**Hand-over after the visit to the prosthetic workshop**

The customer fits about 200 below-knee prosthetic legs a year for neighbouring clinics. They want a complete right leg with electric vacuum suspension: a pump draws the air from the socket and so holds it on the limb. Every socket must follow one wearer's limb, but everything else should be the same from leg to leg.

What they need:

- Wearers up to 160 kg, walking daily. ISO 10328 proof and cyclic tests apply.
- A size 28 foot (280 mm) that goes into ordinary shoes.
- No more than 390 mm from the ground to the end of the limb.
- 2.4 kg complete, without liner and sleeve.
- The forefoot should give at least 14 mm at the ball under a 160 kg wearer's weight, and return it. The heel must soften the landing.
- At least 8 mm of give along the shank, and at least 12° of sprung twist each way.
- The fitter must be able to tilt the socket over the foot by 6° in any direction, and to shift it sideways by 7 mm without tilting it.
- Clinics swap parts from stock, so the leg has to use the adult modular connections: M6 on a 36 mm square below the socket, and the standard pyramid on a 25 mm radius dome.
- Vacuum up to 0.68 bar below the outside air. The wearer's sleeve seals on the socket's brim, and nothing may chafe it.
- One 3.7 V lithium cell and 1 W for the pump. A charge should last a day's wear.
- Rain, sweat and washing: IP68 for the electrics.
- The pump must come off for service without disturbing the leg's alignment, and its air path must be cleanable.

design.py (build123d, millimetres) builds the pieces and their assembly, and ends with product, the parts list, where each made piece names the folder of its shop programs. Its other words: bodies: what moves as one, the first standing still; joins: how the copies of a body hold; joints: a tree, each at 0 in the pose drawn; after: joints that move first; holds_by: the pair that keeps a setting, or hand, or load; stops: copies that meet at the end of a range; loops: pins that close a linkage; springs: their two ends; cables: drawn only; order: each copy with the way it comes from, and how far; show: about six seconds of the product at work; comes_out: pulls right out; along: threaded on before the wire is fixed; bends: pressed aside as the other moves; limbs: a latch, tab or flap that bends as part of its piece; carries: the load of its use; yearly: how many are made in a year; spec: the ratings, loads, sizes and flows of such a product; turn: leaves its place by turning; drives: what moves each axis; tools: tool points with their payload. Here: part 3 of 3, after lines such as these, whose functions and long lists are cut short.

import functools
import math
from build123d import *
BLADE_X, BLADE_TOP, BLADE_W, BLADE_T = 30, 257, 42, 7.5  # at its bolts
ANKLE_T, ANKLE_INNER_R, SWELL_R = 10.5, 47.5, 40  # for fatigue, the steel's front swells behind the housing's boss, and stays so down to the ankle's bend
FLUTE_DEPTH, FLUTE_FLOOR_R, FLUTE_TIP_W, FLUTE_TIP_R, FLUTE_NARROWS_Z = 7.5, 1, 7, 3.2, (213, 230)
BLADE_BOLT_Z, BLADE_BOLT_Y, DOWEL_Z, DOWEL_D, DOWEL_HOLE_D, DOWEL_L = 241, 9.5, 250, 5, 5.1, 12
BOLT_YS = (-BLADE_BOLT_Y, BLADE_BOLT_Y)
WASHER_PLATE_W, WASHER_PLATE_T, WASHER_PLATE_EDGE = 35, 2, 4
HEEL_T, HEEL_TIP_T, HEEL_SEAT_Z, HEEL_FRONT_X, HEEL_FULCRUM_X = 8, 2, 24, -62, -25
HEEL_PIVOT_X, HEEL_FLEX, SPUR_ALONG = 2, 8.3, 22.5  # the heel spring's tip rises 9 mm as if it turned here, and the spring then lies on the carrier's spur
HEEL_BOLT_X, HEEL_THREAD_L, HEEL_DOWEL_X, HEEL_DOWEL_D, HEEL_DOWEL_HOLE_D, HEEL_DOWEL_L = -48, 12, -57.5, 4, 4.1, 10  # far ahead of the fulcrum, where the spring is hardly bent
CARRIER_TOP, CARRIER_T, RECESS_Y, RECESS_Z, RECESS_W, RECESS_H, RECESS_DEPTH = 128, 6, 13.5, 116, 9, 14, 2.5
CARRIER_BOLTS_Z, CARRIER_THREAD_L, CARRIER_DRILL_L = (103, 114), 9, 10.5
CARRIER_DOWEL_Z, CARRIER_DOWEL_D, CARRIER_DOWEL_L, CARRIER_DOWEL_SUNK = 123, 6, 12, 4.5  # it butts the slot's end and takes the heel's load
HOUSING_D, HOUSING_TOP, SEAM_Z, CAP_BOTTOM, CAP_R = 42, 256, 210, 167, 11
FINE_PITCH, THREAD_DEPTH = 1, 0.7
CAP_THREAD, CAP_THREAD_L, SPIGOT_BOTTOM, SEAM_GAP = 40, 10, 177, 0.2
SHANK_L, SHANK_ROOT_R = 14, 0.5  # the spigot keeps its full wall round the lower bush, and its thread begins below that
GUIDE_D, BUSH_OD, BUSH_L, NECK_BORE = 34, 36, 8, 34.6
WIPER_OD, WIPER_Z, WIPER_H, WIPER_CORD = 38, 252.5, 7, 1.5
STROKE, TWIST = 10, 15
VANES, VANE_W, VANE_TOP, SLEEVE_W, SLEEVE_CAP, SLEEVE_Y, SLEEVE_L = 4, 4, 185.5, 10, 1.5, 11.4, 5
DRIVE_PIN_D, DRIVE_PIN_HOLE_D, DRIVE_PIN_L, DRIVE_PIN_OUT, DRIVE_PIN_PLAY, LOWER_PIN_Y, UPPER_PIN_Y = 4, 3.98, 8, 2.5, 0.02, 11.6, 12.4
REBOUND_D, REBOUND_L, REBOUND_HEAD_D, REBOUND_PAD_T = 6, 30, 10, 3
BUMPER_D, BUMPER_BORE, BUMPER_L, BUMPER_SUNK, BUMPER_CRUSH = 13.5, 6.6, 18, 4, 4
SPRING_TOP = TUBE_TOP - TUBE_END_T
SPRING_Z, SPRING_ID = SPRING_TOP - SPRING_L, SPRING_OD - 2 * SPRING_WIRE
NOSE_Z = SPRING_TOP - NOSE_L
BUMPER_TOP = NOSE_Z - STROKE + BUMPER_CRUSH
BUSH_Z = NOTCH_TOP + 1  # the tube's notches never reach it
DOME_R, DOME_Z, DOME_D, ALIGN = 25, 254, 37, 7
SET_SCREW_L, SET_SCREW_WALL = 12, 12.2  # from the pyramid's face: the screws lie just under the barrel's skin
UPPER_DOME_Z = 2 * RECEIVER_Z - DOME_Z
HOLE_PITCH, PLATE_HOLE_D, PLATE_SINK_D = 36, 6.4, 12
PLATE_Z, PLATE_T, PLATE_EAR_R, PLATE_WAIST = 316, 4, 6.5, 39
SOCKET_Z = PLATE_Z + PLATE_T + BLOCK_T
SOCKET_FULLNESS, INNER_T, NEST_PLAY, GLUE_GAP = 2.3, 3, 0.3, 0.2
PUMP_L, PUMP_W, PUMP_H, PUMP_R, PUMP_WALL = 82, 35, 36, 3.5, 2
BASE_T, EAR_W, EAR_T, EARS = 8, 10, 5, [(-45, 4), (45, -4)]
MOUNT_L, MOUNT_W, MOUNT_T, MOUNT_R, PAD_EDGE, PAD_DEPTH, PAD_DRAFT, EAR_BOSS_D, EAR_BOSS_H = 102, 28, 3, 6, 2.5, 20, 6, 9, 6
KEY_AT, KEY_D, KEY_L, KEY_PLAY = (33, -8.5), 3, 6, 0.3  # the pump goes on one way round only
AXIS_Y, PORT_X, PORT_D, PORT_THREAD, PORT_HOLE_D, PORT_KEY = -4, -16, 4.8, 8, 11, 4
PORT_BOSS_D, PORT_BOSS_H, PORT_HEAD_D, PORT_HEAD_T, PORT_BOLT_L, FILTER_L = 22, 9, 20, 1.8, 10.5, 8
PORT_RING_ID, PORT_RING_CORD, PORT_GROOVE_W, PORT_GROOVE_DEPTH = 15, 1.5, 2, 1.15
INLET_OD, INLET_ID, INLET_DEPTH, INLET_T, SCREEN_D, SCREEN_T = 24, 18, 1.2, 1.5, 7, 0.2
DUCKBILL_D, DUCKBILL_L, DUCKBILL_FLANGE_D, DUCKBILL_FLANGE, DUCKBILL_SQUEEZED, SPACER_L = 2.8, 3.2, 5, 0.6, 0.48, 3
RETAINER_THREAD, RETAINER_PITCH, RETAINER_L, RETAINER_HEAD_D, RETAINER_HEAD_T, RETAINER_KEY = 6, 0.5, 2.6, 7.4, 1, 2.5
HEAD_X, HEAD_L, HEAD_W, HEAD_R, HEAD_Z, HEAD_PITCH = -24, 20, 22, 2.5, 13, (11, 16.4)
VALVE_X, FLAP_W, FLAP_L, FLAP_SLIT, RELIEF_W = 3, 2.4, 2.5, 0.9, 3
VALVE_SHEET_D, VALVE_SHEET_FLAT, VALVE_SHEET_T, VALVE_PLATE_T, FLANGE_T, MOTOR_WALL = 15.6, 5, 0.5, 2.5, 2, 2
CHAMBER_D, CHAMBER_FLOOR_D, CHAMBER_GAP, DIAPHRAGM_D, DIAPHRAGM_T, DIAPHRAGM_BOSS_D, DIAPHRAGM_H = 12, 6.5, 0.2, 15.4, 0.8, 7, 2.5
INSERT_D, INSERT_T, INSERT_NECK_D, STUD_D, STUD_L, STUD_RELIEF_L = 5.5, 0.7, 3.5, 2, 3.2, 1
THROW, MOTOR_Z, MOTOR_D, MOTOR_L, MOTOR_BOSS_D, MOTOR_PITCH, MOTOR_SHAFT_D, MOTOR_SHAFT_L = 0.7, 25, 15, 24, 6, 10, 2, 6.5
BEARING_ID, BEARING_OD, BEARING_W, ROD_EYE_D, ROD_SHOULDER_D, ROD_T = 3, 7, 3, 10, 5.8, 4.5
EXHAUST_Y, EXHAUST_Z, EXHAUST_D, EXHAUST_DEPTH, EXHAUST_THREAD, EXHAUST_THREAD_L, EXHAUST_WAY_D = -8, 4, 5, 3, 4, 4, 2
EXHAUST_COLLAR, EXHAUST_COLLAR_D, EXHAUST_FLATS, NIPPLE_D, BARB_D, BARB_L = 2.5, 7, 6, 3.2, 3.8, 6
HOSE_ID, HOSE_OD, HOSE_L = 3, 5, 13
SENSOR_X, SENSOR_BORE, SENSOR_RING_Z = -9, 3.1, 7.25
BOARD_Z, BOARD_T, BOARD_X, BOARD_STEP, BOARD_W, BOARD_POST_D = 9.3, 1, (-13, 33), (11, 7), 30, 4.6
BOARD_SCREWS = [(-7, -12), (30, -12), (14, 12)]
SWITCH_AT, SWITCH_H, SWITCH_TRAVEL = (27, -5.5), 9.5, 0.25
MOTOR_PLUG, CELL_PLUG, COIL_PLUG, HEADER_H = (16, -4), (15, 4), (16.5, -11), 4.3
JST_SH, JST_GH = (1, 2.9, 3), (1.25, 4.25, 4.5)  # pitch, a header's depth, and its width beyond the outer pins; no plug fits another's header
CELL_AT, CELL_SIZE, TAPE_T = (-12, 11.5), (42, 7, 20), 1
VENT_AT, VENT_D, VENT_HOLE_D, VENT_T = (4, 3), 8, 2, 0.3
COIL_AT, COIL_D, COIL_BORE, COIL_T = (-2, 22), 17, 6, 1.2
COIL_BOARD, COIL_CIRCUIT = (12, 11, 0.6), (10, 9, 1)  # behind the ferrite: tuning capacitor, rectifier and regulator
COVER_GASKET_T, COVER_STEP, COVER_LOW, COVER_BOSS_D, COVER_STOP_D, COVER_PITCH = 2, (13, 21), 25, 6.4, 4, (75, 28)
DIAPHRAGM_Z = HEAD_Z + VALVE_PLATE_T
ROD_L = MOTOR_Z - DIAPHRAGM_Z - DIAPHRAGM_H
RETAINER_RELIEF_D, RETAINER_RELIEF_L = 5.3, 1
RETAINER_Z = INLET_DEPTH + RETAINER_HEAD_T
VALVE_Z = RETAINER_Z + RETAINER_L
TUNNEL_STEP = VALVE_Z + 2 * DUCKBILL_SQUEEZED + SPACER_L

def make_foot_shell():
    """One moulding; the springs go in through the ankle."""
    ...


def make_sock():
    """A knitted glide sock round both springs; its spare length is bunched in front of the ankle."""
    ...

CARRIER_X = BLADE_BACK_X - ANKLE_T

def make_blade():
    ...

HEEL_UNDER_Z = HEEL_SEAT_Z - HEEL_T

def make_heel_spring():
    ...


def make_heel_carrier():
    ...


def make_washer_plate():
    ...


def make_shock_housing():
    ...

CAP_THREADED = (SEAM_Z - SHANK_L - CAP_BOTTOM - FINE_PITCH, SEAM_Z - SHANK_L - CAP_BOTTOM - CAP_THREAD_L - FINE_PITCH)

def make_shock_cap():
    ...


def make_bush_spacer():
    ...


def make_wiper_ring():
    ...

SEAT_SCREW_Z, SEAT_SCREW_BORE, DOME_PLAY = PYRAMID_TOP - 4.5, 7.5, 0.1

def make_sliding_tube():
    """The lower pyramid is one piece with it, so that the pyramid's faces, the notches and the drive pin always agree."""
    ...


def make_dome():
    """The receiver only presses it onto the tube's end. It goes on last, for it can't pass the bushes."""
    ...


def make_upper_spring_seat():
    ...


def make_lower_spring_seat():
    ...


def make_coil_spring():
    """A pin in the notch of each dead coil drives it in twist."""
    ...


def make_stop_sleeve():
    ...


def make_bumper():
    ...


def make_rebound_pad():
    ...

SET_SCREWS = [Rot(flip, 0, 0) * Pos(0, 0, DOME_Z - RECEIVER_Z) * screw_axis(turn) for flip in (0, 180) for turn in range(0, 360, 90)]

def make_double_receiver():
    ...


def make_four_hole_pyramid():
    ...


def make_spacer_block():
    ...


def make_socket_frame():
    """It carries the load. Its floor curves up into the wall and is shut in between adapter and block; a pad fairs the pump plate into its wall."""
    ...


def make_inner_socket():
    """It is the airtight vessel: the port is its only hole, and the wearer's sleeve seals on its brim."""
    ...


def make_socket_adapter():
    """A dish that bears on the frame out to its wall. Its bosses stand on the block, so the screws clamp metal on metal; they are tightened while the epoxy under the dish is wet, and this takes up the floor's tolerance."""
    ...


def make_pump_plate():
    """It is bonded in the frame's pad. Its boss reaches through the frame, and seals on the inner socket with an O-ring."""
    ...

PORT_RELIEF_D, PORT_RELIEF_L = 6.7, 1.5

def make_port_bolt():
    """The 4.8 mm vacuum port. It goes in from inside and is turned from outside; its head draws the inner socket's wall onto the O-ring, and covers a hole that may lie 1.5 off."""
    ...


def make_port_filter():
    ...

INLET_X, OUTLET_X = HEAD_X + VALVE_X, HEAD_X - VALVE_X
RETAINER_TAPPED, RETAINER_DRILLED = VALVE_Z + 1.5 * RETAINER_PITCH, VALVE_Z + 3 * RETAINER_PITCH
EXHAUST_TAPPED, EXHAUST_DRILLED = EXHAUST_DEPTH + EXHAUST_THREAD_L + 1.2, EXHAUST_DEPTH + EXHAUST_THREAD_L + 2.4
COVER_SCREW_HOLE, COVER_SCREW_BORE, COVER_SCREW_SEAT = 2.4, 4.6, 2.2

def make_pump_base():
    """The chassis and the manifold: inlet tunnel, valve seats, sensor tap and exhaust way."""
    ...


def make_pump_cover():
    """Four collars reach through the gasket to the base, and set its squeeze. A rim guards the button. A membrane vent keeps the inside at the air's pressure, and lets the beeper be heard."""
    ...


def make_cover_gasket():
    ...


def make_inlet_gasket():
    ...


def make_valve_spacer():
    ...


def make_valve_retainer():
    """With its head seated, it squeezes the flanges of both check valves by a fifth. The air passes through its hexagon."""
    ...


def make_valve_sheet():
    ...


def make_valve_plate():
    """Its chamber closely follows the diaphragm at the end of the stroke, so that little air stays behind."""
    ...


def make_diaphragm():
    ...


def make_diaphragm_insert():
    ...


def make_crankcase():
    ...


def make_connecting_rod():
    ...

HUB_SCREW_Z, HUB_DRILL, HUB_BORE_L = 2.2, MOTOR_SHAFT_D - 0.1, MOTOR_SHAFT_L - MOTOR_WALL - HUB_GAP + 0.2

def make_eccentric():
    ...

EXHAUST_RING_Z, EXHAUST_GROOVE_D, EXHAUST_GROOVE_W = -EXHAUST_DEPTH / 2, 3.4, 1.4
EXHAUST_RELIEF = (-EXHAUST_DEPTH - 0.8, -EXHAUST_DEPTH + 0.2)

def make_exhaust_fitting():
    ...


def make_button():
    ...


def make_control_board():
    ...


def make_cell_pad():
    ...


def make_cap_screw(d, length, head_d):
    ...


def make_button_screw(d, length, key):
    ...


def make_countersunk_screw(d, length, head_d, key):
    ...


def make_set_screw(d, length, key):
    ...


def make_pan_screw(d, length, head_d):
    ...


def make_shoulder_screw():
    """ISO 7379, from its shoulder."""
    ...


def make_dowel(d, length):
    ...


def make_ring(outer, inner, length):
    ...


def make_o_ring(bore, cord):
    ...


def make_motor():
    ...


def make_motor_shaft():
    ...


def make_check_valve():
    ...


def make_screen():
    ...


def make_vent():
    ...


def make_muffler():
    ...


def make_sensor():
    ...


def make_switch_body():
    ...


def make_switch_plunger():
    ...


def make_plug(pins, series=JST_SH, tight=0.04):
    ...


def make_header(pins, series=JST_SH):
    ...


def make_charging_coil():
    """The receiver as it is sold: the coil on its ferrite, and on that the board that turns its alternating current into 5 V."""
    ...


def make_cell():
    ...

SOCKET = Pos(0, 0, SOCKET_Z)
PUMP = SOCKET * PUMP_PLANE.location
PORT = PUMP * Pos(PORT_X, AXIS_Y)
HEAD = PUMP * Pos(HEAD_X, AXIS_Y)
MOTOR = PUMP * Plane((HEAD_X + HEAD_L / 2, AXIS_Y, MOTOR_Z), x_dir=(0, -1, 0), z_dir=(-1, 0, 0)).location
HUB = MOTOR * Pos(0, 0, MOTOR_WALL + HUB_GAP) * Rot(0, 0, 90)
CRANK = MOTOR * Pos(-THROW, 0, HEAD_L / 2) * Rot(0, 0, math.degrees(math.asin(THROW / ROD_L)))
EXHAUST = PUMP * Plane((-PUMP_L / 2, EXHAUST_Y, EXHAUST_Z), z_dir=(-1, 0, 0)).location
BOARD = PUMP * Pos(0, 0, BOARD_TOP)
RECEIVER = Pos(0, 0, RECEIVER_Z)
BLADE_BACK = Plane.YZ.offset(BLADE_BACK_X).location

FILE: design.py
PORT_HEAD = PORT * Pos(0, 0, -PORT_BOSS_H - INNER_T) * Rot(180, 0, 0)
SLEEVES = [Rot(0, 0, 360 * k / VANES) * Plane((0, SLEEVE_Y, (SPIGOT_BOTTOM + VANE_TOP) / 2), x_dir=(1, 0, 0), z_dir=(0, 1, 0)).location for k in range(VANES)]

if __name__ == "__main__":
    bush, sleeve, drive_pin, check_valve = make_ring(BUSH_OD, GUIDE_D, BUSH_L), make_stop_sleeve(), make_dowel(DRIVE_PIN_D, DRIVE_PIN_L), make_check_valve()
    blade_bolt, set_screw = make_button_screw(8, 18, 5), make_set_screw(8, SET_SCREW_L, 4)
    carrier_screw, socket_screw = make_button_screw(6, 10, 4), make_countersunk_screw(6, 25, 12, 4)
    pump_screw, head_screw, small_screw, cover_screw = make_cap_screw(4, 10, 7), make_cap_screw(2, 8, 3.8), make_pan_screw(2, 4, 4), make_pan_screw(2.2, 13, 4.2)
    assembly = Compound(children=[
        Pos() * make_foot_shell(),  # Foot shell-1
        Pos() * make_sock(),  # Glide sock-1
        Pos() * make_blade(),  # Blade-1
        Pos() * make_heel_carrier(),  # Heel carrier-1
        Pos() * make_heel_spring(),  # Heel spring-1
        *[BLADE_BACK * Pos(0, z, -FLUTE_DEPTH) * carrier_screw for z in CARRIER_BOLTS_Z],  # Carrier screw
        Plane.YZ.offset(CARRIER_X).location * Pos(0, CARRIER_DOWEL_Z, -CARRIER_DOWEL_SUNK) * make_dowel(CARRIER_DOWEL_D, CARRIER_DOWEL_L),  # Carrier dowel-1
        Pos(HEEL_BOLT_X, 0, HEEL_UNDER_Z) * Rot(180, 0, 0) * blade_bolt,  # Heel bolt-1
        Pos(HEEL_DOWEL_X, 0, HEEL_SEAT_Z - HEEL_DOWEL_L / 2) * make_dowel(HEEL_DOWEL_D, HEEL_DOWEL_L),  # Heel dowel-1
        BLADE_BACK * Pos(0, BLADE_BOLT_Z) * make_washer_plate(),  # Washer plate-1
        *[BLADE_BACK * Pos(y, BLADE_BOLT_Z, WASHER_PLATE_T) * blade_bolt for y in BOLT_YS],  # Blade bolt
        BLADE_BACK * Pos(0, DOWEL_Z, -BLADE_T - DOWEL_L / 2) * make_dowel(DOWEL_D, DOWEL_L),  # Blade dowel-1
        Pos(0, 0, SEAM_Z) * make_shock_housing(),  # Shock housing-1
        Pos(0, 0, CAP_BOTTOM) * make_shock_cap(),  # Shock cap-1
        *[Pos(0, 0, z) * bush for z in (BUSH_Z, WIPER_Z - BUSH_L)],  # Guide bush
        Pos(0, 0, BUSH_Z + BUSH_L) * make_bush_spacer(),  # Bush spacer-1
        Pos(0, 0, WIPER_Z + 0.7 * WIPER_CORD) * make_o_ring(GUIDE_D - 0.5, WIPER_CORD),  # Wiper-1
        Pos(0, 0, WIPER_Z) * make_wiper_ring(),  # Wiper ring-1
        Pos(0, 0, SPRING_Z) * make_lower_spring_seat(),  # Lower spring seat-1
        Pos(0, 0, BUMPER_TOP - BUMPER_L) * make_bumper(),  # Bumper-1
        *[place * sleeve for place in SLEEVES],  # Stop sleeve
        Pos(0, 0, SPRING_Z) * Rot(0, 0, -90) * make_coil_spring(),  # Coil spring-1
        *[Pos(0, y, z) * drive_pin for y, z in ((LOWER_PIN_Y, SPRING_Z + DRIVE_PIN_OUT - DRIVE_PIN_L), (UPPER_PIN_Y, SPRING_TOP - DRIVE_PIN_OUT))],  # Drive pin
        Pos(0, 0, SPRING_TOP) * make_upper_spring_seat(),  # Upper spring seat-1
        Pos(0, 0, NOSE_Z) * Rot(180, 0, 0) * make_shoulder_screw(),  # Rebound screw-1
        Pos(0, 0, NOSE_Z - REBOUND_L) * make_rebound_pad(),  # Rebound pad-1
        Pos(0, 0, DOME_Z) * make_sliding_tube(),  # Sliding tube-1
        Pos(0, 0, DOME_Z) * make_dome(),  # Dome-1
        Pos(0, 0, DOME_Z + SEAT_SCREW_Z) * make_cap_screw(4, 30, 7),  # Upper seat screw-1
        RECEIVER * make_double_receiver(),  # Double receiver-1
        *[RECEIVER * place * Pos(0, 0, SET_SCREW_L) * set_screw for place in SET_SCREWS],  # Set screw
        Pos(0, 0, UPPER_DOME_Z) * Rot(180, 0, 0) * make_four_hole_pyramid(),  # Four-hole pyramid-1
        Pos(0, 0, PLATE_Z + PLATE_T) * make_spacer_block(),  # Spacer block-1
        *[Pos(0, 0, PLATE_Z) * place * Rot(180, 0, 0) * socket_screw for place in GridLocations(HOLE_PITCH, HOLE_PITCH, 2, 2)],  # Socket screw
        SOCKET * make_socket_adapter(),  # Socket adapter-1
        SOCKET * make_socket_frame(),  # Socket frame-1
        SOCKET * make_inner_socket(),  # Inner socket-1
        PUMP * make_pump_plate(),  # Pump plate-1
        PUMP * Pos(*KEY_AT, -MOUNT_T) * make_dowel(KEY_D, KEY_L),  # Pump dowel-1
        PORT * Pos(0, 0, PORT_GROOVE_DEPTH / 2 - PORT_BOSS_H) * make_o_ring(PORT_RING_ID, PORT_RING_CORD),  # Port O-ring-1
        PORT_HEAD * make_port_bolt(),  # Port bolt-1
        PORT_HEAD * Pos(0, 0, PORT_HEAD_T - FILTER_L) * make_port_filter(),  # Port filter-1
        PUMP * make_pump_base(),  # Pump base-1
        *[PUMP * Pos(x, y, EAR_T) * pump_screw for x, y in EARS],  # Pump screw
        PORT * Pos(0, 0, INLET_DEPTH - INLET_T) * make_inlet_gasket(),  # Inlet gasket-1
        HEAD * Pos(VALVE_X, 0, INLET_DEPTH) * make_screen(),  # Screen-1
        *[HEAD * Pos(VALVE_X, 0, z) * check_valve for z in (TUNNEL_STEP - DUCKBILL_SQUEEZED, VALVE_Z)],  # Check valve
        HEAD * Pos(VALVE_X, 0, VALVE_Z + DUCKBILL_SQUEEZED) * make_valve_spacer(),  # Valve spacer-1
        HEAD * Pos(VALVE_X, 0, RETAINER_Z) * make_valve_retainer(),  # Valve retainer-1
        HEAD * Pos(0, 0, HEAD_Z) * make_valve_sheet(),  # Valve sheet-1
        HEAD * Pos(0, 0, HEAD_Z) * make_valve_plate(),  # Valve plate-1
        HEAD * Pos(0, 0, DIAPHRAGM_Z) * make_diaphragm(),  # Diaphragm-1
        HEAD * Pos(0, 0, DIAPHRAGM_Z) * make_crankcase(),  # Crankcase-1
        *[HEAD * Pos(0, 0, DIAPHRAGM_Z + FLANGE_T) * place * head_screw for place in GridLocations(*HEAD_PITCH, 2, 2)],  # Head screw
        MOTOR * make_motor(),  # Motor-1
        MOTOR * make_motor_shaft(),  # Motor shaft-1
        *[MOTOR * Pos(side * MOTOR_PITCH / 2, 0, MOTOR_WALL) * small_screw for side in (-1, 1)],  # Motor screw
        HUB * make_eccentric(),  # Eccentric-1
        HUB * Pos(0, MOTOR_SHAFT_D / 2 + 2, HUB_SCREW_Z) * Rot(-90, 0, 0) * make_set_screw(2, 2, 0.9),  # Hub screw-1
        CRANK * Pos(0, 0, -BEARING_W / 2) * make_ring(4.3, BEARING_ID, BEARING_W),  # Bearing inner ring-1
        CRANK * Pos(0, 0, -BEARING_W / 2) * make_ring(BEARING_OD, 4.4, BEARING_W),  # Bearing outer ring-1
        CRANK * make_connecting_rod(),  # Connecting rod-1
        CRANK * Plane((0, -ROD_L - DIAPHRAGM_H, 0), z_dir=(0, 1, 0)).location * make_diaphragm_insert(),  # Diaphragm insert-1
        EXHAUST * make_exhaust_fitting(),  # Exhaust fitting-1
        EXHAUST * Pos(0, 0, EXHAUST_RING_Z) * make_o_ring(3.3, 1),  # Exhaust O-ring-1
        EXHAUST * Pos(0, 0, EXHAUST_COLLAR) * make_ring(HOSE_OD, HOSE_ID, HOSE_L),  # Exhaust tube-1
        EXHAUST * Pos(0, 0, EXHAUST_COLLAR + HOSE_L) * make_muffler(),  # Muffler-1
        PUMP * Pos(0, 0, BOARD_Z) * make_control_board(),  # Control board-1
        *[BOARD * Pos(x, y) * small_screw for x, y in BOARD_SCREWS],  # Board screw
        PUMP * Pos(SENSOR_X, AXIS_Y, BOARD_Z) * make_sensor(),  # Vacuum sensor-1
        PUMP * Pos(SENSOR_X, AXIS_Y, SENSOR_RING_Z) * make_o_ring(1.8, 0.8),  # Sensor O-ring-1
        BOARD * Pos(*SWITCH_AT) * make_switch_body(),  # Switch body-1
        BOARD * Pos(*SWITCH_AT) * make_switch_plunger(),  # Switch plunger-1
        BOARD * Pos(*MOTOR_PLUG) * make_header(2),  # Two-pin header-1
        BOARD * Pos(*MOTOR_PLUG) * make_plug(2),  # Two-pin plug-1
        BOARD * Pos(*COIL_PLUG) * make_header(2, JST_GH),  # Coil header-1
        BOARD * Pos(*COIL_PLUG) * make_plug(2, JST_GH),  # Coil plug-1
        BOARD * Pos(*CELL_PLUG) * make_header(3),  # Three-pin header-1
        BOARD * Pos(*CELL_PLUG) * make_plug(3),  # Three-pin plug-1
        PUMP * Pos(*CELL_AT, BASE_T) * make_cell_pad(),  # Cell pad-1
        PUMP * Pos(CELL_AT[0], CELL_AT[1] - CELL_SIZE[1] / 2, BASE_T + TAPE_T + CELL_SIZE[1] / 2) * Rot(90, 0, 0) * make_cell_pad(),  # Cell pad-2
        PUMP * Pos(*CELL_AT, BASE_T + TAPE_T) * make_cell(),  # Cell-1
        PUMP * Pos(COIL_AT[0], PUMP_WALL - PUMP_W / 2, COIL_AT[1]) * Rot(-90, 0, 0) * make_charging_coil(),  # Charging coil-1
        PUMP * Pos(0, 0, BASE_T) * make_cover_gasket(),  # Cover gasket-1
        PUMP * make_pump_cover(),  # Pump cover-1
        PUMP * Pos(*VENT_AT, PUMP_H - PUMP_WALL) * make_vent(),  # Vent-1
        PUMP * Pos(*SWITCH_AT, COVER_LOW) * make_button(),  # Button-1
        *[PUMP * Pos(0, 0, COVER_SCREW_SEAT) * place * Rot(180, 0, 0) * cover_screw for place in GridLocations(*COVER_PITCH, 2, 2)],  # Cover screw
    ])


def at(place, x=0.0, y=0.0, z=0.0):
    return [round(v, 3) for v in (place * Pos(x, y, z)).position]


def way(place):
    return [round(v, 5) for v in place.z_axis.direction]


def copies(name, count):
    return [f"{name}-{k + 1}" for k in range(count)]


def made(folder, material, finish, *threads):
    return {"folder": folder, "material": material, "finish": finish, **({"threads": list(threads)} if threads else {})}


def bought(name, material, finish, grams, **more):
    return {"bought": name, "material": material, "finish": finish, "grams": grams, **more}


def thread(male, d, pitch, z0, z1, x=0.0, y=0.0):
    return {"male": male, "d": d, "pitch": pitch, "from": [x, y, z0], "to": [x, y, z1]}


def put(names, side=None, travel=30):
    return {"put": [names] if isinstance(names, str) else names, **({"from": side, "travel": travel} if side else {})}


def lead(start, plug, offset, finish, *slack):
    points = [["socket", at(PUMP, *point), heading] for point, heading in ((start, ABOVE), *slack)]
    return {"d": 0.8, "finish": finish, "through": [*points, ["socket", at(BOARD, plug[0], plug[1] + offset, HEADER_H + 2), IN]]}


ABOVE, BELOW, FRONT, BACK, OUT, IN = [0, 0, 1], [0, 0, -1], [-1, 0, 0], [1, 0, 0], [0, 1, 0], [0, -1, 0]
ALUMINIUM, STRONG_ALUMINIUM, BLACK = "aluminium 6061-T6", "aluminium 7075-T6", "black anodised"
HARD_STAINLESS = "stainless steel 420"
MOTOR_NAME, SWITCH_NAME = "ironless DC motor 15 x 24, 3.7 V, 1 W, 5000 rpm", "tactile switch 6 x 6 x 9.5, surface mount, 2.6 N"
BACKED_OFF, SCREWED_OUT = 3.3 * 360, 10 * 360
TOE_FLEX = 13.5  # 38 mm at the ball, in the heaviest wearer's running step
MOTOR_END = HEAD_X + HEAD_L / 2 + MOTOR_L
CELL_END = CELL_AT[0] + CELL_SIZE[0] / 2
COIL_Y = PUMP_WALL - PUMP_W / 2 + COIL_T + COIL_BOARD[2] / 2
LOOP_Z, SERVICE_LOOP = 20.5, [(17, -14.5, ABOVE), (30, -14.5, ABOVE), (30, -9.5, BELOW), (20, -10.5, BELOW)]  # the cover lifts 30 mm before the coil is unplugged

product = {
    "name": "Below-knee prosthetic leg with electric vacuum suspension",
    "yearly": 200,
    "pieces": {
        "Foot shell": made("foot_shell", "TPU", "#c9a365 rubber"),  # polyurethane of 80 Shore A, coloured through
        "Glide sock": bought("knitted polyethylene glide sock, size 28", "fabric", "#d6d0c2 fabric", 12),
        "Blade": made("blade", HARD_STAINLESS, "black paint"),
        "Heel carrier": made("heel_carrier", STRONG_ALUMINIUM, BLACK),
        "Heel spring": made("heel_spring", HARD_STAINLESS, "black paint"),
        "Carrier screw": {"bought": "ISO7380 M6x10", "material": "stainless steel A4-80", "finish": "blackened steel"},
        "Carrier dowel": {"bought": f"ISO2338 {CARRIER_DOWEL_D}x{CARRIER_DOWEL_L}", "material": "stainless steel A1"},
        "Heel bolt": {"bought": "ISO7380 M8x18", "material": "stainless steel A4-80", "finish": "stainless steel"},
        "Heel dowel": {"bought": f"ISO2338 {HEEL_DOWEL_D}x{HEEL_DOWEL_L}", "material": "stainless steel A1"},
        "Washer plate": made("washer_plate", STRONG_ALUMINIUM, BLACK),
        "Blade bolt": {"bought": "ISO7380 M8x18", "material": "stainless steel A4-80", "finish": "stainless steel"},
        "Blade dowel": {"bought": f"ISO2338 {DOWEL_D}x{DOWEL_L}", "material": "stainless steel A1"},
        "Shock housing": made("shock_housing", STRONG_ALUMINIUM, BLACK, thread(True, CAP_THREAD, FINE_PITCH, -SHANK_L, -SHANK_L - CAP_THREAD_L)),
        "Shock cap": made("shock_cap", STRONG_ALUMINIUM, BLACK, thread(False, CAP_THREAD, FINE_PITCH, *CAP_THREADED)),
        "Guide bush": bought(f"PTFE-lined suspension fork bush {GUIDE_D} x {BUSH_OD} x {BUSH_L}", "PTFE on bronze", "bronze", 7),  # the room between the two is packed with grease
        "Bush spacer": made("bush_spacer", "acetal (POM)", "white plastic"),
        "Wiper": {"bought": f"ORING {GUIDE_D - 0.5}x{WIPER_CORD}", "material": "rubber NBR"},
        "Wiper ring": made("wiper_ring", ALUMINIUM, "aluminium"),
        "Lower spring seat": made("lower_spring_seat", STRONG_ALUMINIUM, "aluminium"),
        "Bumper": made("bumper", "TPU", "yellow plastic"),
        "Stop sleeve": made("stop_sleeve", "TPU", "yellow plastic"),
        "Coil spring": made("coil_spring", "spring steel", "blackened steel"),
        "Drive pin": bought(f"hardened dowel pin {DRIVE_PIN_D} m6 x {DRIVE_PIN_L}, steel, ISO 8734", "hardened steel, 60 HRC", "ground steel", 0.78),
        "Upper spring seat": made("upper_spring_seat", STRONG_ALUMINIUM, "aluminium"),
        "Rebound screw": bought("shoulder screw 6 x 30, M5, ISO 7379, 12.9", "alloy steel 12.9", "blackened steel", 10.4, threads=[thread(True, 5, 0.8, -2.4, -9.5)]),
        "Rebound pad": made("rebound_pad", "TPU", "yellow plastic"),
        "Sliding tube": made("sliding_tube", HARD_STAINLESS, "blackened steel"),
        "Dome": made("dome", "titanium grade 2", "titanium"),
        "Upper seat screw": {"bought": "ISO4762 M4x30", "material": "stainless steel A4", "finish": "stainless steel"},
        "Double receiver": made("double_receiver", HARD_STAINLESS, "stainless steel"),
        "Set screw": {"bought": f"ISO4026 M8x{SET_SCREW_L}", "material": "alloy steel 45H", "finish": "zinc steel"},  # zinc-flake coated; 15 N m
        "Four-hole pyramid": made("four_hole_pyramid", HARD_STAINLESS, "stainless steel"),
        "Spacer block": made("spacer_block", ALUMINIUM, BLACK),
        "Socket screw": bought("countersunk socket screw DIN 7991 M6x25, class 10.9, zinc-flake coated", "alloy steel 10.9", "zinc steel", 6, threads=[thread(True, 6, 1, -3, -25)]),  # 12 N m
        "Socket adapter": made("socket_adapter", STRONG_ALUMINIUM, "aluminium"),
        "Socket frame": made("socket_frame", "PA12", "#d2a686 paint"),
        "Inner socket": made("inner_socket", "LDPE", "#aeb3aa plastic"),
        "Pump plate": made("pump_plate", ALUMINIUM, BLACK, thread(False, PORT_THREAD, FINE_PITCH, 0, -PORT_BOSS_H, PORT_X, AXIS_Y)),
        "Pump dowel": {"bought": f"ISO2338 {KEY_D}x{KEY_L}", "material": "stainless steel A1"},
        "Port O-ring": {"bought": f"ORING {PORT_RING_ID}x{PORT_RING_CORD}", "material": "rubber EPDM"},

        "Port bolt": made("port_bolt", "stainless steel 316", "stainless steel", thread(True, PORT_THREAD, FINE_PITCH, -PORT_RELIEF_L, -PORT_BOLT_L)),
        "Port filter": made("port_filter", "foam", "grey foam"),
        "Pump base": made("pump_base", ALUMINIUM, BLACK, thread(False, RETAINER_THREAD, RETAINER_PITCH, RETAINER_Z, RETAINER_TAPPED, INLET_X, AXIS_Y),
                          {**thread(False, EXHAUST_THREAD, 0.7, 0, 0), "from": [EXHAUST_DEPTH - PUMP_L / 2, EXHAUST_Y, EXHAUST_Z], "to": [EXHAUST_TAPPED - PUMP_L / 2, EXHAUST_Y, EXHAUST_Z]}),
        "Pump screw": {"bought": "ISO4762 M4x10", "material": "stainless steel A4", "finish": "stainless steel"},
        "Inlet gasket": made("inlet_gasket", "silicone", "black rubber"),
        "Screen": bought(f"self-adhesive stainless mesh screen, {SCREEN_D} mm", "stainless steel 316", "stainless steel", 0.05),
        "Check valve": bought(f"duckbill check valve {DUCKBILL_D} mm, flange {DUCKBILL_FLANGE_D}", "silicone", "red rubber", 0.05),
        "Valve spacer": made("valve_spacer", "acetal (POM)", "white plastic"),
        "Valve retainer": made("valve_retainer", "stainless steel 316", "stainless steel", thread(True, RETAINER_THREAD, RETAINER_PITCH, RETAINER_RELIEF_L, RETAINER_L)),
        "Valve sheet": made("valve_sheet", "rubber EPDM", "black rubber"),
        "Valve plate": made("valve_plate", "acetal (POM)", "white plastic"),
        "Diaphragm": made("diaphragm", "rubber EPDM", "black rubber"),
        "Diaphragm insert": made("diaphragm_insert", "brass C360", "brass", thread(True, STUD_D, 0.4, DIAPHRAGM_H + STUD_RELIEF_L, DIAPHRAGM_H + STUD_L)),
        "Crankcase": made("crankcase", ALUMINIUM, "aluminium"),
        "Head screw": {"bought": "ISO4762 M2x8", "material": "stainless steel A2"},
        "Motor": bought(MOTOR_NAME, "steel", "zinc steel", 17.5, threads=[thread(False, 2, 0.4, 0, -3, side * MOTOR_PITCH / 2) for side in (-1, 1)]),
        "Motor shaft": bought(MOTOR_NAME, "stainless steel", "stainless steel", 0.4),
        "Motor screw": {"bought": "ISO7045 M2x4", "material": "stainless steel A2"},
        "Eccentric": made("eccentric", "brass C360", "brass"),
        "Hub screw": {"bought": "ISO4026 M2x2", "material": "stainless steel A2"},
        "Bearing inner ring": {"bought": "BEARING 683"},
        "Bearing outer ring": {"bought": "BEARING 683"},
        "Connecting rod": made("connecting_rod", ALUMINIUM, "aluminium", {**thread(False, STUD_D, 0.4, 0, 0, y=-ROD_L), "to": [0, -BEARING_OD / 2, 0]}),
        "Exhaust fitting": made("exhaust_fitting", "stainless steel 316", "stainless steel", thread(True, EXHAUST_THREAD, 0.7, EXHAUST_RELIEF[0], -EXHAUST_DEPTH - EXHAUST_THREAD_L)),
        "Exhaust O-ring": {"bought": "ORING 3.3x1", "material": "rubber EPDM"},
        "Exhaust tube": bought(f"silicone tube {HOSE_ID} x {HOSE_OD}", "silicone", "white rubber", 0.3),
        "Muffler": bought("porous polyethylene muffler for 3 mm tube", "HDPE", "white plastic", 0.4),
        "Control board": made("control_board", "FR4", "green"),
        "Board screw": {"bought": "ISO7045 M2x4", "material": "stainless steel A2"},
        "Vacuum sensor": bought("pressure sensor MS5837-02BA, 3 V", "ceramic", "stainless steel", 0.1),
        "Sensor O-ring": {"bought": "ORING 1.8x0.8", "material": "rubber EPDM"},
        "Switch body": bought(SWITCH_NAME, "pa6", "black plastic", 0.25),
        "Switch plunger": bought(SWITCH_NAME, "pom", "grey plastic", 0.09),
        "Two-pin header": bought("JST SH header, 2 pins, 1 A", "pa6", "white plastic", 0.05),
        "Two-pin plug": bought("JST SH plug, 2 pins, 1 A", "pbt", "white plastic", 0.03),
        "Coil header": bought("JST GH header, 2 pins, 1 A", "pa6", "white plastic", 0.12),
        "Coil plug": bought("JST GH plug with latch, 2 pins, 1 A", "pbt", "white plastic", 0.06),
        "Three-pin header": bought("JST SH header, 3 pins, 1 A", "pa6", "white plastic", 0.06),
        "Three-pin plug": bought("JST SH plug, 3 pins, 1 A", "pbt", "white plastic", 0.04),
        "Cell pad": made("cell_pad", "foam", "black foam"),
        "Cell": bought("lithium polymer pouch cell 702040, 3.7 V, 550 mAh, with protection board and thermistor", "foil pouch, lithium polymer", "silver foil", 11),
        "Charging coil": bought("inductive charging receiver, 17 mm coil on ferrite with its rectifier and regulator board, 5 V DC 0.3 A", "copper", "copper", 1.9),
        "Cover gasket": made("cover_gasket", "silicone", "black rubber"),
        "Pump cover": made("pump_cover", "PA12", "dark grey paint"),
        "Vent": bought(f"self-adhesive membrane vent on a polyester carrier, {VENT_D} mm, IP68", "PET", "white plastic", 0.02),
        "Button": made("button", "silicone", "grey rubber"),
        "Cover screw": {"bought": "TAPPING 2.2x13", "material": "stainless steel A2"},
    },
    "bodies": {
        "foot": ["Blade-1"],
        "shaft": ["Sliding tube-1", "Dome-1", "Drive pin-2", "Upper spring seat-1", "Upper seat screw-1", "Rebound screw-1", "Rebound pad-1"],
        "receiver": ["Double receiver-1"],
        **{f"set screw {k + 1}": [name] for k, name in enumerate(copies("Set screw", 8))},
        "socket": [f"{name}-1" for name in (
            "Four-hole pyramid", "Spacer block", "Socket adapter", "Socket frame", "Inner socket", "Pump plate", "Pump dowel", "Port O-ring", "Port bolt", "Port filter", "Pump base", "Inlet gasket", "Screen",
            "Valve spacer", "Valve retainer", "Valve sheet", "Valve plate", "Diaphragm", "Crankcase", "Motor", "Exhaust fitting", "Exhaust O-ring", "Exhaust tube", "Muffler", "Control board", "Vacuum sensor",
            "Sensor O-ring", "Switch body", "Two-pin header", "Two-pin plug", "Coil header", "Coil plug", "Three-pin header", "Three-pin plug", "Cell", "Charging coil", "Cover gasket", "Pump cover", "Vent", "Button")]
        + [name for group in (("Socket screw", 4), ("Pump screw", 2), ("Check valve", 2), ("Head screw", 4), ("Motor screw", 2), ("Board screw", 3), ("Cell pad", 2), ("Cover screw", 4)) for name in copies(*group)],
        "crank": ["Motor shaft-1", "Eccentric-1", "Hub screw-1", "Bearing inner ring-1"],
        "rod": ["Connecting rod-1", "Bearing outer ring-1", "Diaphragm insert-1"],
        "plunger": ["Switch plunger-1"],
    },
    # Every thread in metal is set in threadlocker, but those that are undone for cleaning: port bolt, valve retainer and exhaust fitting.
    "joins": [
        *[[name, "Shock housing-1", "press"] for name in (*copies("Guide bush", 2), "Wiper ring-1", "Blade dowel-1")],
        ["Carrier dowel-1", "Heel carrier-1", "press"], ["Heel dowel-1", "Heel carrier-1", "press"],
        *[[name, "Lower spring seat-1", "press"] for name in ("Bumper-1", "Drive pin-1")], ["Rebound pad-1", "Rebound screw-1", "press"], ["Drive pin-2", "Sliding tube-1", "press"], ["Dome-1", "Sliding tube-1", "glue"],
        ["Socket adapter-1", "Socket frame-1", "glue"], ["Pump plate-1", "Socket frame-1", "glue"], ["Pump dowel-1", "Pump plate-1", "press"], ["Port filter-1", "Port bolt-1", "press"],
        ["Inlet gasket-1", "Pump base-1", "press"], ["Screen-1", "Valve retainer-1", "glue"],
        ["Exhaust tube-1", "Exhaust fitting-1", "press"], ["Muffler-1", "Exhaust tube-1", "press"],
        ["Bearing inner ring-1", "Eccentric-1", "glue"], ["Bearing outer ring-1", "Connecting rod-1", "glue"],
        *[[name, "Control board-1", "solder"] for name in ("Vacuum sensor-1", "Switch body-1", "Three-pin header-1", "Two-pin header-1", "Coil header-1")],
        *[[f"{name} plug-1", f"{name} header-1", "press"] for name in ("Three-pin", "Two-pin", "Coil")],
        ["Cell pad-1", "Pump base-1", "glue"], *[["Cell-1", pad, "glue"] for pad in copies("Cell pad", 2)], *[[name, "Pump cover-1", "glue"] for name in ("Charging coil-1", "Vent-1")],
    ],
    "joints": [
        {"name": "shock", "type": "turn-slide", "on": "toe flex", "moves": "shaft", "at": [0, 0, HOUSING_TOP], "axis": ABOVE, "range": {"slide": [-STROKE, 0], "turn": [-TWIST, TWIST]}},
        *[{"name": name, "type": "ball", "on": on, "moves": moves, "at": [0, 0, z], "axis": ABOVE, "range": {"tilt": [-ALIGN, ALIGN], "lean": [-ALIGN, ALIGN], "turn": [0, 0]},
           "after": {f"set screw {first + k}": BACKED_OFF for k in range(4)}, "holds_by": [f"Set screw-{first}", pyramid]}
          for name, on, moves, z, first, pyramid in (("lower alignment", "shaft", "receiver", DOME_Z, 1, "Sliding tube-1"), ("upper alignment", "receiver", "socket", UPPER_DOME_Z, 5, "Four-hole pyramid-1"))],
        *[{"name": f"set screw {k + 1}", "type": "screw", "on": "receiver", "moves": f"set screw {k + 1}", "at": at(RECEIVER * place, z=SET_SCREW_L), "axis": way(place), "pitch": 1.25,
           "range": [0, SCREWED_OUT], "comes_out": True} for k, place in enumerate(SET_SCREWS)],
        {"name": "pump", "type": "hinge", "on": "socket", "moves": "crank", "at": at(MOTOR), "axis": way(MOTOR)},
        {"name": "big end", "type": "hinge", "on": "crank", "moves": "rod", "at": at(CRANK), "axis": way(MOTOR)},
        # The finger bends the silicone button's web, and its stem pushes this plunger
        {"name": "button", "type": "slide", "on": "socket", "moves": "plunger", "at": at(BOARD, *SWITCH_AT, SWITCH_H), "axis": IN, "range": [0, SWITCH_TRAVEL]},
    ],
    "stops": [
        {"joint": "shock.slide", "at": -STROKE, "between": ["Sliding tube-1", "Stop sleeve-1"]},  # from 950 N the bumper helps the spring; at the end they carry about 2750 N
        {"joint": "heel flex", "at": HEEL_FLEX, "between": ["heel flex", "Heel carrier-1"]},  # they meet at about 3600 N
        {"joint": "shock.slide", "at": 0, "between": ["Rebound pad-1", "Lower spring seat-1"]},
        *[{"joint": "shock.turn", "at": end, "between": ["Sliding tube-1", "Stop sleeve-1"]} for end in (-TWIST, TWIST)],
    ],
    "loops": [{"between": ["socket", "rod"], "type": "slot", "at": at(HEAD, z=DIAPHRAGM_Z + DIAPHRAGM_H), "axis": way(MOTOR), "along": OUT}],
    "limbs": [
        {"name": "heel flex", "of": "Heel spring-1", "box": [[HEEL_PIVOT_X, -25, 0], [75, 25, 25]], "at": [HEEL_PIVOT_X, 0, HEEL_SEAT_Z], "axis": IN, "range": [0, HEEL_FLEX]},
        {"name": "toe flex", "of": "Blade-1", "box": [[0, -30, CARRIER_TOP + 2], [50, 30, BLADE_TOP + 1]], "at": [CARRIER_X + ANKLE_T / 2, 0, CARRIER_TOP + 2], "axis": IN, "range": [0, TOE_FLEX],
         "with": [f"{name}-1" for name in ("Washer plate", "Blade dowel", "Shock housing", "Shock cap", "Bush spacer", "Wiper", "Wiper ring", "Lower spring seat", "Bumper", "Drive pin", "Coil spring")]
         + [*copies("Blade bolt", 2), *copies("Guide bush", 2), *copies("Stop sleeve", VANES)]},
        {"name": "inlet flap", "of": "Valve sheet-1", "box": [[VALVE_X - RELIEF_W / 2, -RELIEF_W / 2, -1], [VALVE_X + RELIEF_W / 2, FLAP_L, 1]],
         "at": at(HEAD, VALVE_X, FLAP_L, HEAD_Z + VALVE_SHEET_T / 2), "axis": BELOW, "range": [0, 8]},
        {"name": "outlet flap", "of": "Valve sheet-1", "box": [[-VALVE_X - RELIEF_W / 2, -RELIEF_W / 2, -1], [RELIEF_W / 2 - VALVE_X, FLAP_L, 1]],
         "at": at(HEAD, -VALVE_X, FLAP_L, HEAD_Z + VALVE_SHEET_T / 2), "axis": ABOVE, "range": [0, 14]},
    ],
    "bends": [["Diaphragm-1", "Connecting rod-1"], ["Diaphragm-1", "Diaphragm insert-1"], ["Bumper-1", "Upper spring seat-1"], *[[name, "heel flex"] for name in ("Foot shell-1", "Glide sock-1")]],
    "springs": [{"copy": "Coil spring-1", "from": ["toe flex", [0, 0, SPRING_Z]], "to": ["shaft", [0, 0, SPRING_TOP]]}],
    "drives": [{"joint": "pump", "by": ["Motor-1", "Motor shaft-1"], "rated": 0.0013, "peak": 0.0046, "speed": 30000, "brake": False}],
    "tools": [{"on": "Inner socket-1", "at": [0, 0, SOCKET_Z + 100], "payload_kg": 160}],
    "carries": [{"on": ["Inner socket-1"], "newtons": 1570}],
    # Supply rails
    #   VBAT 3.7 V, 1 A at most: the cell, through its protection board and J1, feeds the motor switch and the regulator.
    #   +3V0, 30 mA: regulator U3 feeds the radio controller U1, the vacuum sensor U4, the barometer U5 and the beeper BZ1.
    #   VCHG 5 V, 0.2 A: the charging coil's own rectifier and regulator, through J3, feed the charger U2. It runs even with a flat cell; U1 shuts it off through Q4, by the cell's thermistor, which it powers only to read.
    # Pump motor: 0.25 A running, 0.9 A starting; low-side switch Q1 with flyback diode D1; two leads to J2.
    # Both sensors and the button sit on the board. U4 reads the socket and U5 the air, through the vent; U1 holds their difference, at any altitude. The button selects standby, which opens Q1.
    "cables": [
        *[lead((MOTOR_END, AXIS_Y + 4 * offset, MOTOR_Z - 2), MOTOR_PLUG, offset, finish) for offset, finish in ((-0.5, "red pvc"), (0.5, "black pvc"))],
        *[lead((CELL_END, CELL_AT[1] + 1.5 * offset, MOTOR_Z - 1), CELL_PLUG, offset, finish) for offset, finish in ((-1, "red pvc"), (0, "yellow pvc"), (1, "black pvc"))],
        *[lead((COIL_AT[0] + COIL_BOARD[0] / 2, COIL_Y, COIL_AT[1] + offset), COIL_PLUG, offset, finish, *(((x, y, LOOP_Z + offset), heading) for x, y, heading in SERVICE_LOOP))
          for offset, finish in ((-0.5, "red pvc"), (0.5, "black pvc"))],
    ],
    "order": [
        put("Blade-1"), put("Heel carrier-1", ABOVE, 70), put("Carrier dowel-1", BACK), put(copies("Carrier screw", 2), BACK), put("Heel dowel-1", BELOW), put("Heel spring-1", BELOW), put("Heel bolt-1", BELOW),
        {"group": "rebound", "steps": [put("Rebound screw-1"), put("Rebound pad-1", ABOVE, 45)]},
        {"group": "lower seat", "steps": [put("Lower spring seat-1"), put("Drive pin-1", ABOVE), put("Bumper-1", ABOVE), *[put(name, way(place), 15) for name, place in zip(copies("Stop sleeve", VANES), SLEEVES)]]},
        {"group": "shaft", "steps": [
            put("Sliding tube-1"), put("Drive pin-2", ABOVE), put("Upper spring seat-1", BELOW, 90), put("Upper seat screw-1", ABOVE, 40), put("Coil spring-1", BELOW, 90), put("@lower seat", BELOW, 60),
            put("@rebound", BELOW, 90)]},
        {"group": "shock", "steps": [
            put("Shock housing-1"), put("Guide bush-1", ABOVE, 70), put("Bush spacer-1", ABOVE, 60), put("Guide bush-2", ABOVE), put("Wiper-1", ABOVE), put("Wiper ring-1", ABOVE),
            put("@shaft", BELOW, 120), put("Shock cap-1", BELOW, 50), put("Dome-1", ABOVE), put("Blade dowel-1", BACK)]},
        put("@shock", FRONT), put("Washer plate-1", BACK), put(copies("Blade bolt", 2), BACK),
        put("Glide sock-1", FRONT, 250), put("Foot shell-1", BELOW, 100),  # the shell is stretched on toes first, and its heel's lip levered over the spring's tip
        put("Double receiver-1", ABOVE), *[put(f"Set screw-{k + 1}", way(SET_SCREWS[k]), 20) for k in range(4)],
        {"group": "diaphragm", "steps": [put("Diaphragm insert-1"), put("Diaphragm-1", IN, 10)]},
        {"group": "crank", "steps": [put("Connecting rod-1"), put(["Bearing inner ring-1", "Bearing outer ring-1"], BELOW, 10), put("Eccentric-1", ABOVE, 10)]},
        {"group": "pump head", "steps": [
            put("Crankcase-1"), put(["Motor-1", "Motor shaft-1"], ABOVE, 15), put(copies("Motor screw", 2), BELOW, 25), put("@crank", BELOW, 25), put("Hub screw-1", BACK, 10), put("@diaphragm", way(CRANK * Rot(90, 0, 0)), 10)]},
        {"group": "board", "steps": [
            put("Control board-1"), put(["Switch body-1", "Switch plunger-1"], OUT, 10), put(["Three-pin header-1", "Two-pin header-1", "Coil header-1"], OUT, 10), put("Vacuum sensor-1", IN, 10),
            put("Sensor O-ring-1", IN, 10)]},
        {"group": "cover", "steps": [put("Pump cover-1"), put("Vent-1", IN), put("Button-1", OUT, 15), {"put": ["Charging coil-1"], "path": [[5, 0, 0], [0, -30, 0]]}]},
        {"group": "cell", "steps": [put("Cell-1"), put("Cell pad-1", IN, 10), put("Cell pad-2", FRONT, 10)]},
        {"group": "exhaust", "steps": [put("Exhaust fitting-1"), put("Exhaust O-ring-1", ABOVE, 10), put("Exhaust tube-1", BELOW, 15), put("Muffler-1", BELOW, 15)]},
        {"group": "pump", "steps": [
            put("Pump base-1"), put("@board", OUT), put(copies("Board screw", 3), OUT), put("Valve sheet-1", OUT), put("Valve plate-1", OUT), put("@pump head", OUT), put(copies("Head screw", 4), OUT),
            put("@cell", OUT), put(["Three-pin plug-1", "Two-pin plug-1", "Coil plug-1"], OUT), put("Cover gasket-1", OUT), put("@cover", OUT, 40), put(copies("Cover screw", 4), IN),
            put("Check valve-1", IN), put("Valve spacer-1", IN), put("Check valve-2", IN), put("Valve retainer-1", IN), put("Screen-1", IN), put("Inlet gasket-1", IN), put("@exhaust", BELOW, 15)]},
        {"group": "plate", "steps": [put("Pump plate-1"), put("Pump dowel-1", OUT, 10), put("Port O-ring-1", IN, 10)]},
        {"group": "port", "steps": [put("Port bolt-1"), put("Port filter-1", IN)]},
        {"group": "socket", "steps": [
            put("Socket frame-1"), put("Socket adapter-1", ABOVE, 260), put("Inner socket-1", ABOVE, 260), put("@plate", OUT), {"put": ["@port"], "path": [[0, -30, 0], [0, 0, 200]]},
            put("@pump", OUT), put(copies("Pump screw", 2), OUT, 50), put("Spacer block-1", BELOW), put("Four-hole pyramid-1", BELOW), put(copies("Socket screw", 4), BELOW, 50)]},
        put("@socket", ABOVE), *[put(f"Set screw-{k + 1}", way(SET_SCREWS[k]), 20) for k in range(4, 8)],
    ],
    "show": [
        {"move": {"button": SWITCH_TRAVEL}, "seconds": 0.2},
        {"move": {"button": 0, "pump": 1440}, "seconds": 0.6, "steady": True},
        {"move": {"heel flex": HEEL_FLEX, "shock.slide": -STROKE / 2}, "seconds": 0.5},
        {"move": {"heel flex": 0, "shock.slide": -STROKE, "shock.turn": TWIST}, "seconds": 0.6},
        {"move": {"toe flex": TOE_FLEX, "shock.slide": -STROKE / 2, "shock.turn": -TWIST}, "seconds": 0.8},
        {"move": {"toe flex": 0, "shock.slide": 0, "shock.turn": 0}, "seconds": 0.5},
        {"move": {f"set screw {k + 1}": BACKED_OFF for k in range(8)}, "seconds": 0.5},
        {"move": {"lower alignment.tilt": ALIGN, "upper alignment.tilt": ALIGN}, "seconds": 0.7},
        {"move": {"lower alignment.tilt": 0, "upper alignment.tilt": 0, "lower alignment.lean": -ALIGN, "upper alignment.lean": -ALIGN}, "seconds": 0.8},
        {"move": {"lower alignment.lean": 0, "upper alignment.lean": 0}, "seconds": 0.5},
        {"move": {f"set screw {k + 1}": 0 for k in range(8)}, "seconds": 0.5},
    ],
    "spec": {
        "size": [280, None, None],
        "grams": 2400,
        "volts": 3.7, "watts": 1, "ip": 68,
        "mates": [["Socket adapter-1", f"holes {HOLE_PITCH}"]],
        # The 0.68 bar are a vacuum in the socket, which the wearer's liner and sleeve close at the inner socket's brim
        "flows": [{"of": "air", "bar": 0.68, "in": at(PORT, z=-4), "out": at(EXHAUST, z=EXHAUST_COLLAR + HOSE_L + 10), "open": {"inlet flap": 8, "outlet flap": 14}, "shut": {"inlet flap": 0, "outlet flap": 0}, "bore": 0.4}],
    },
}
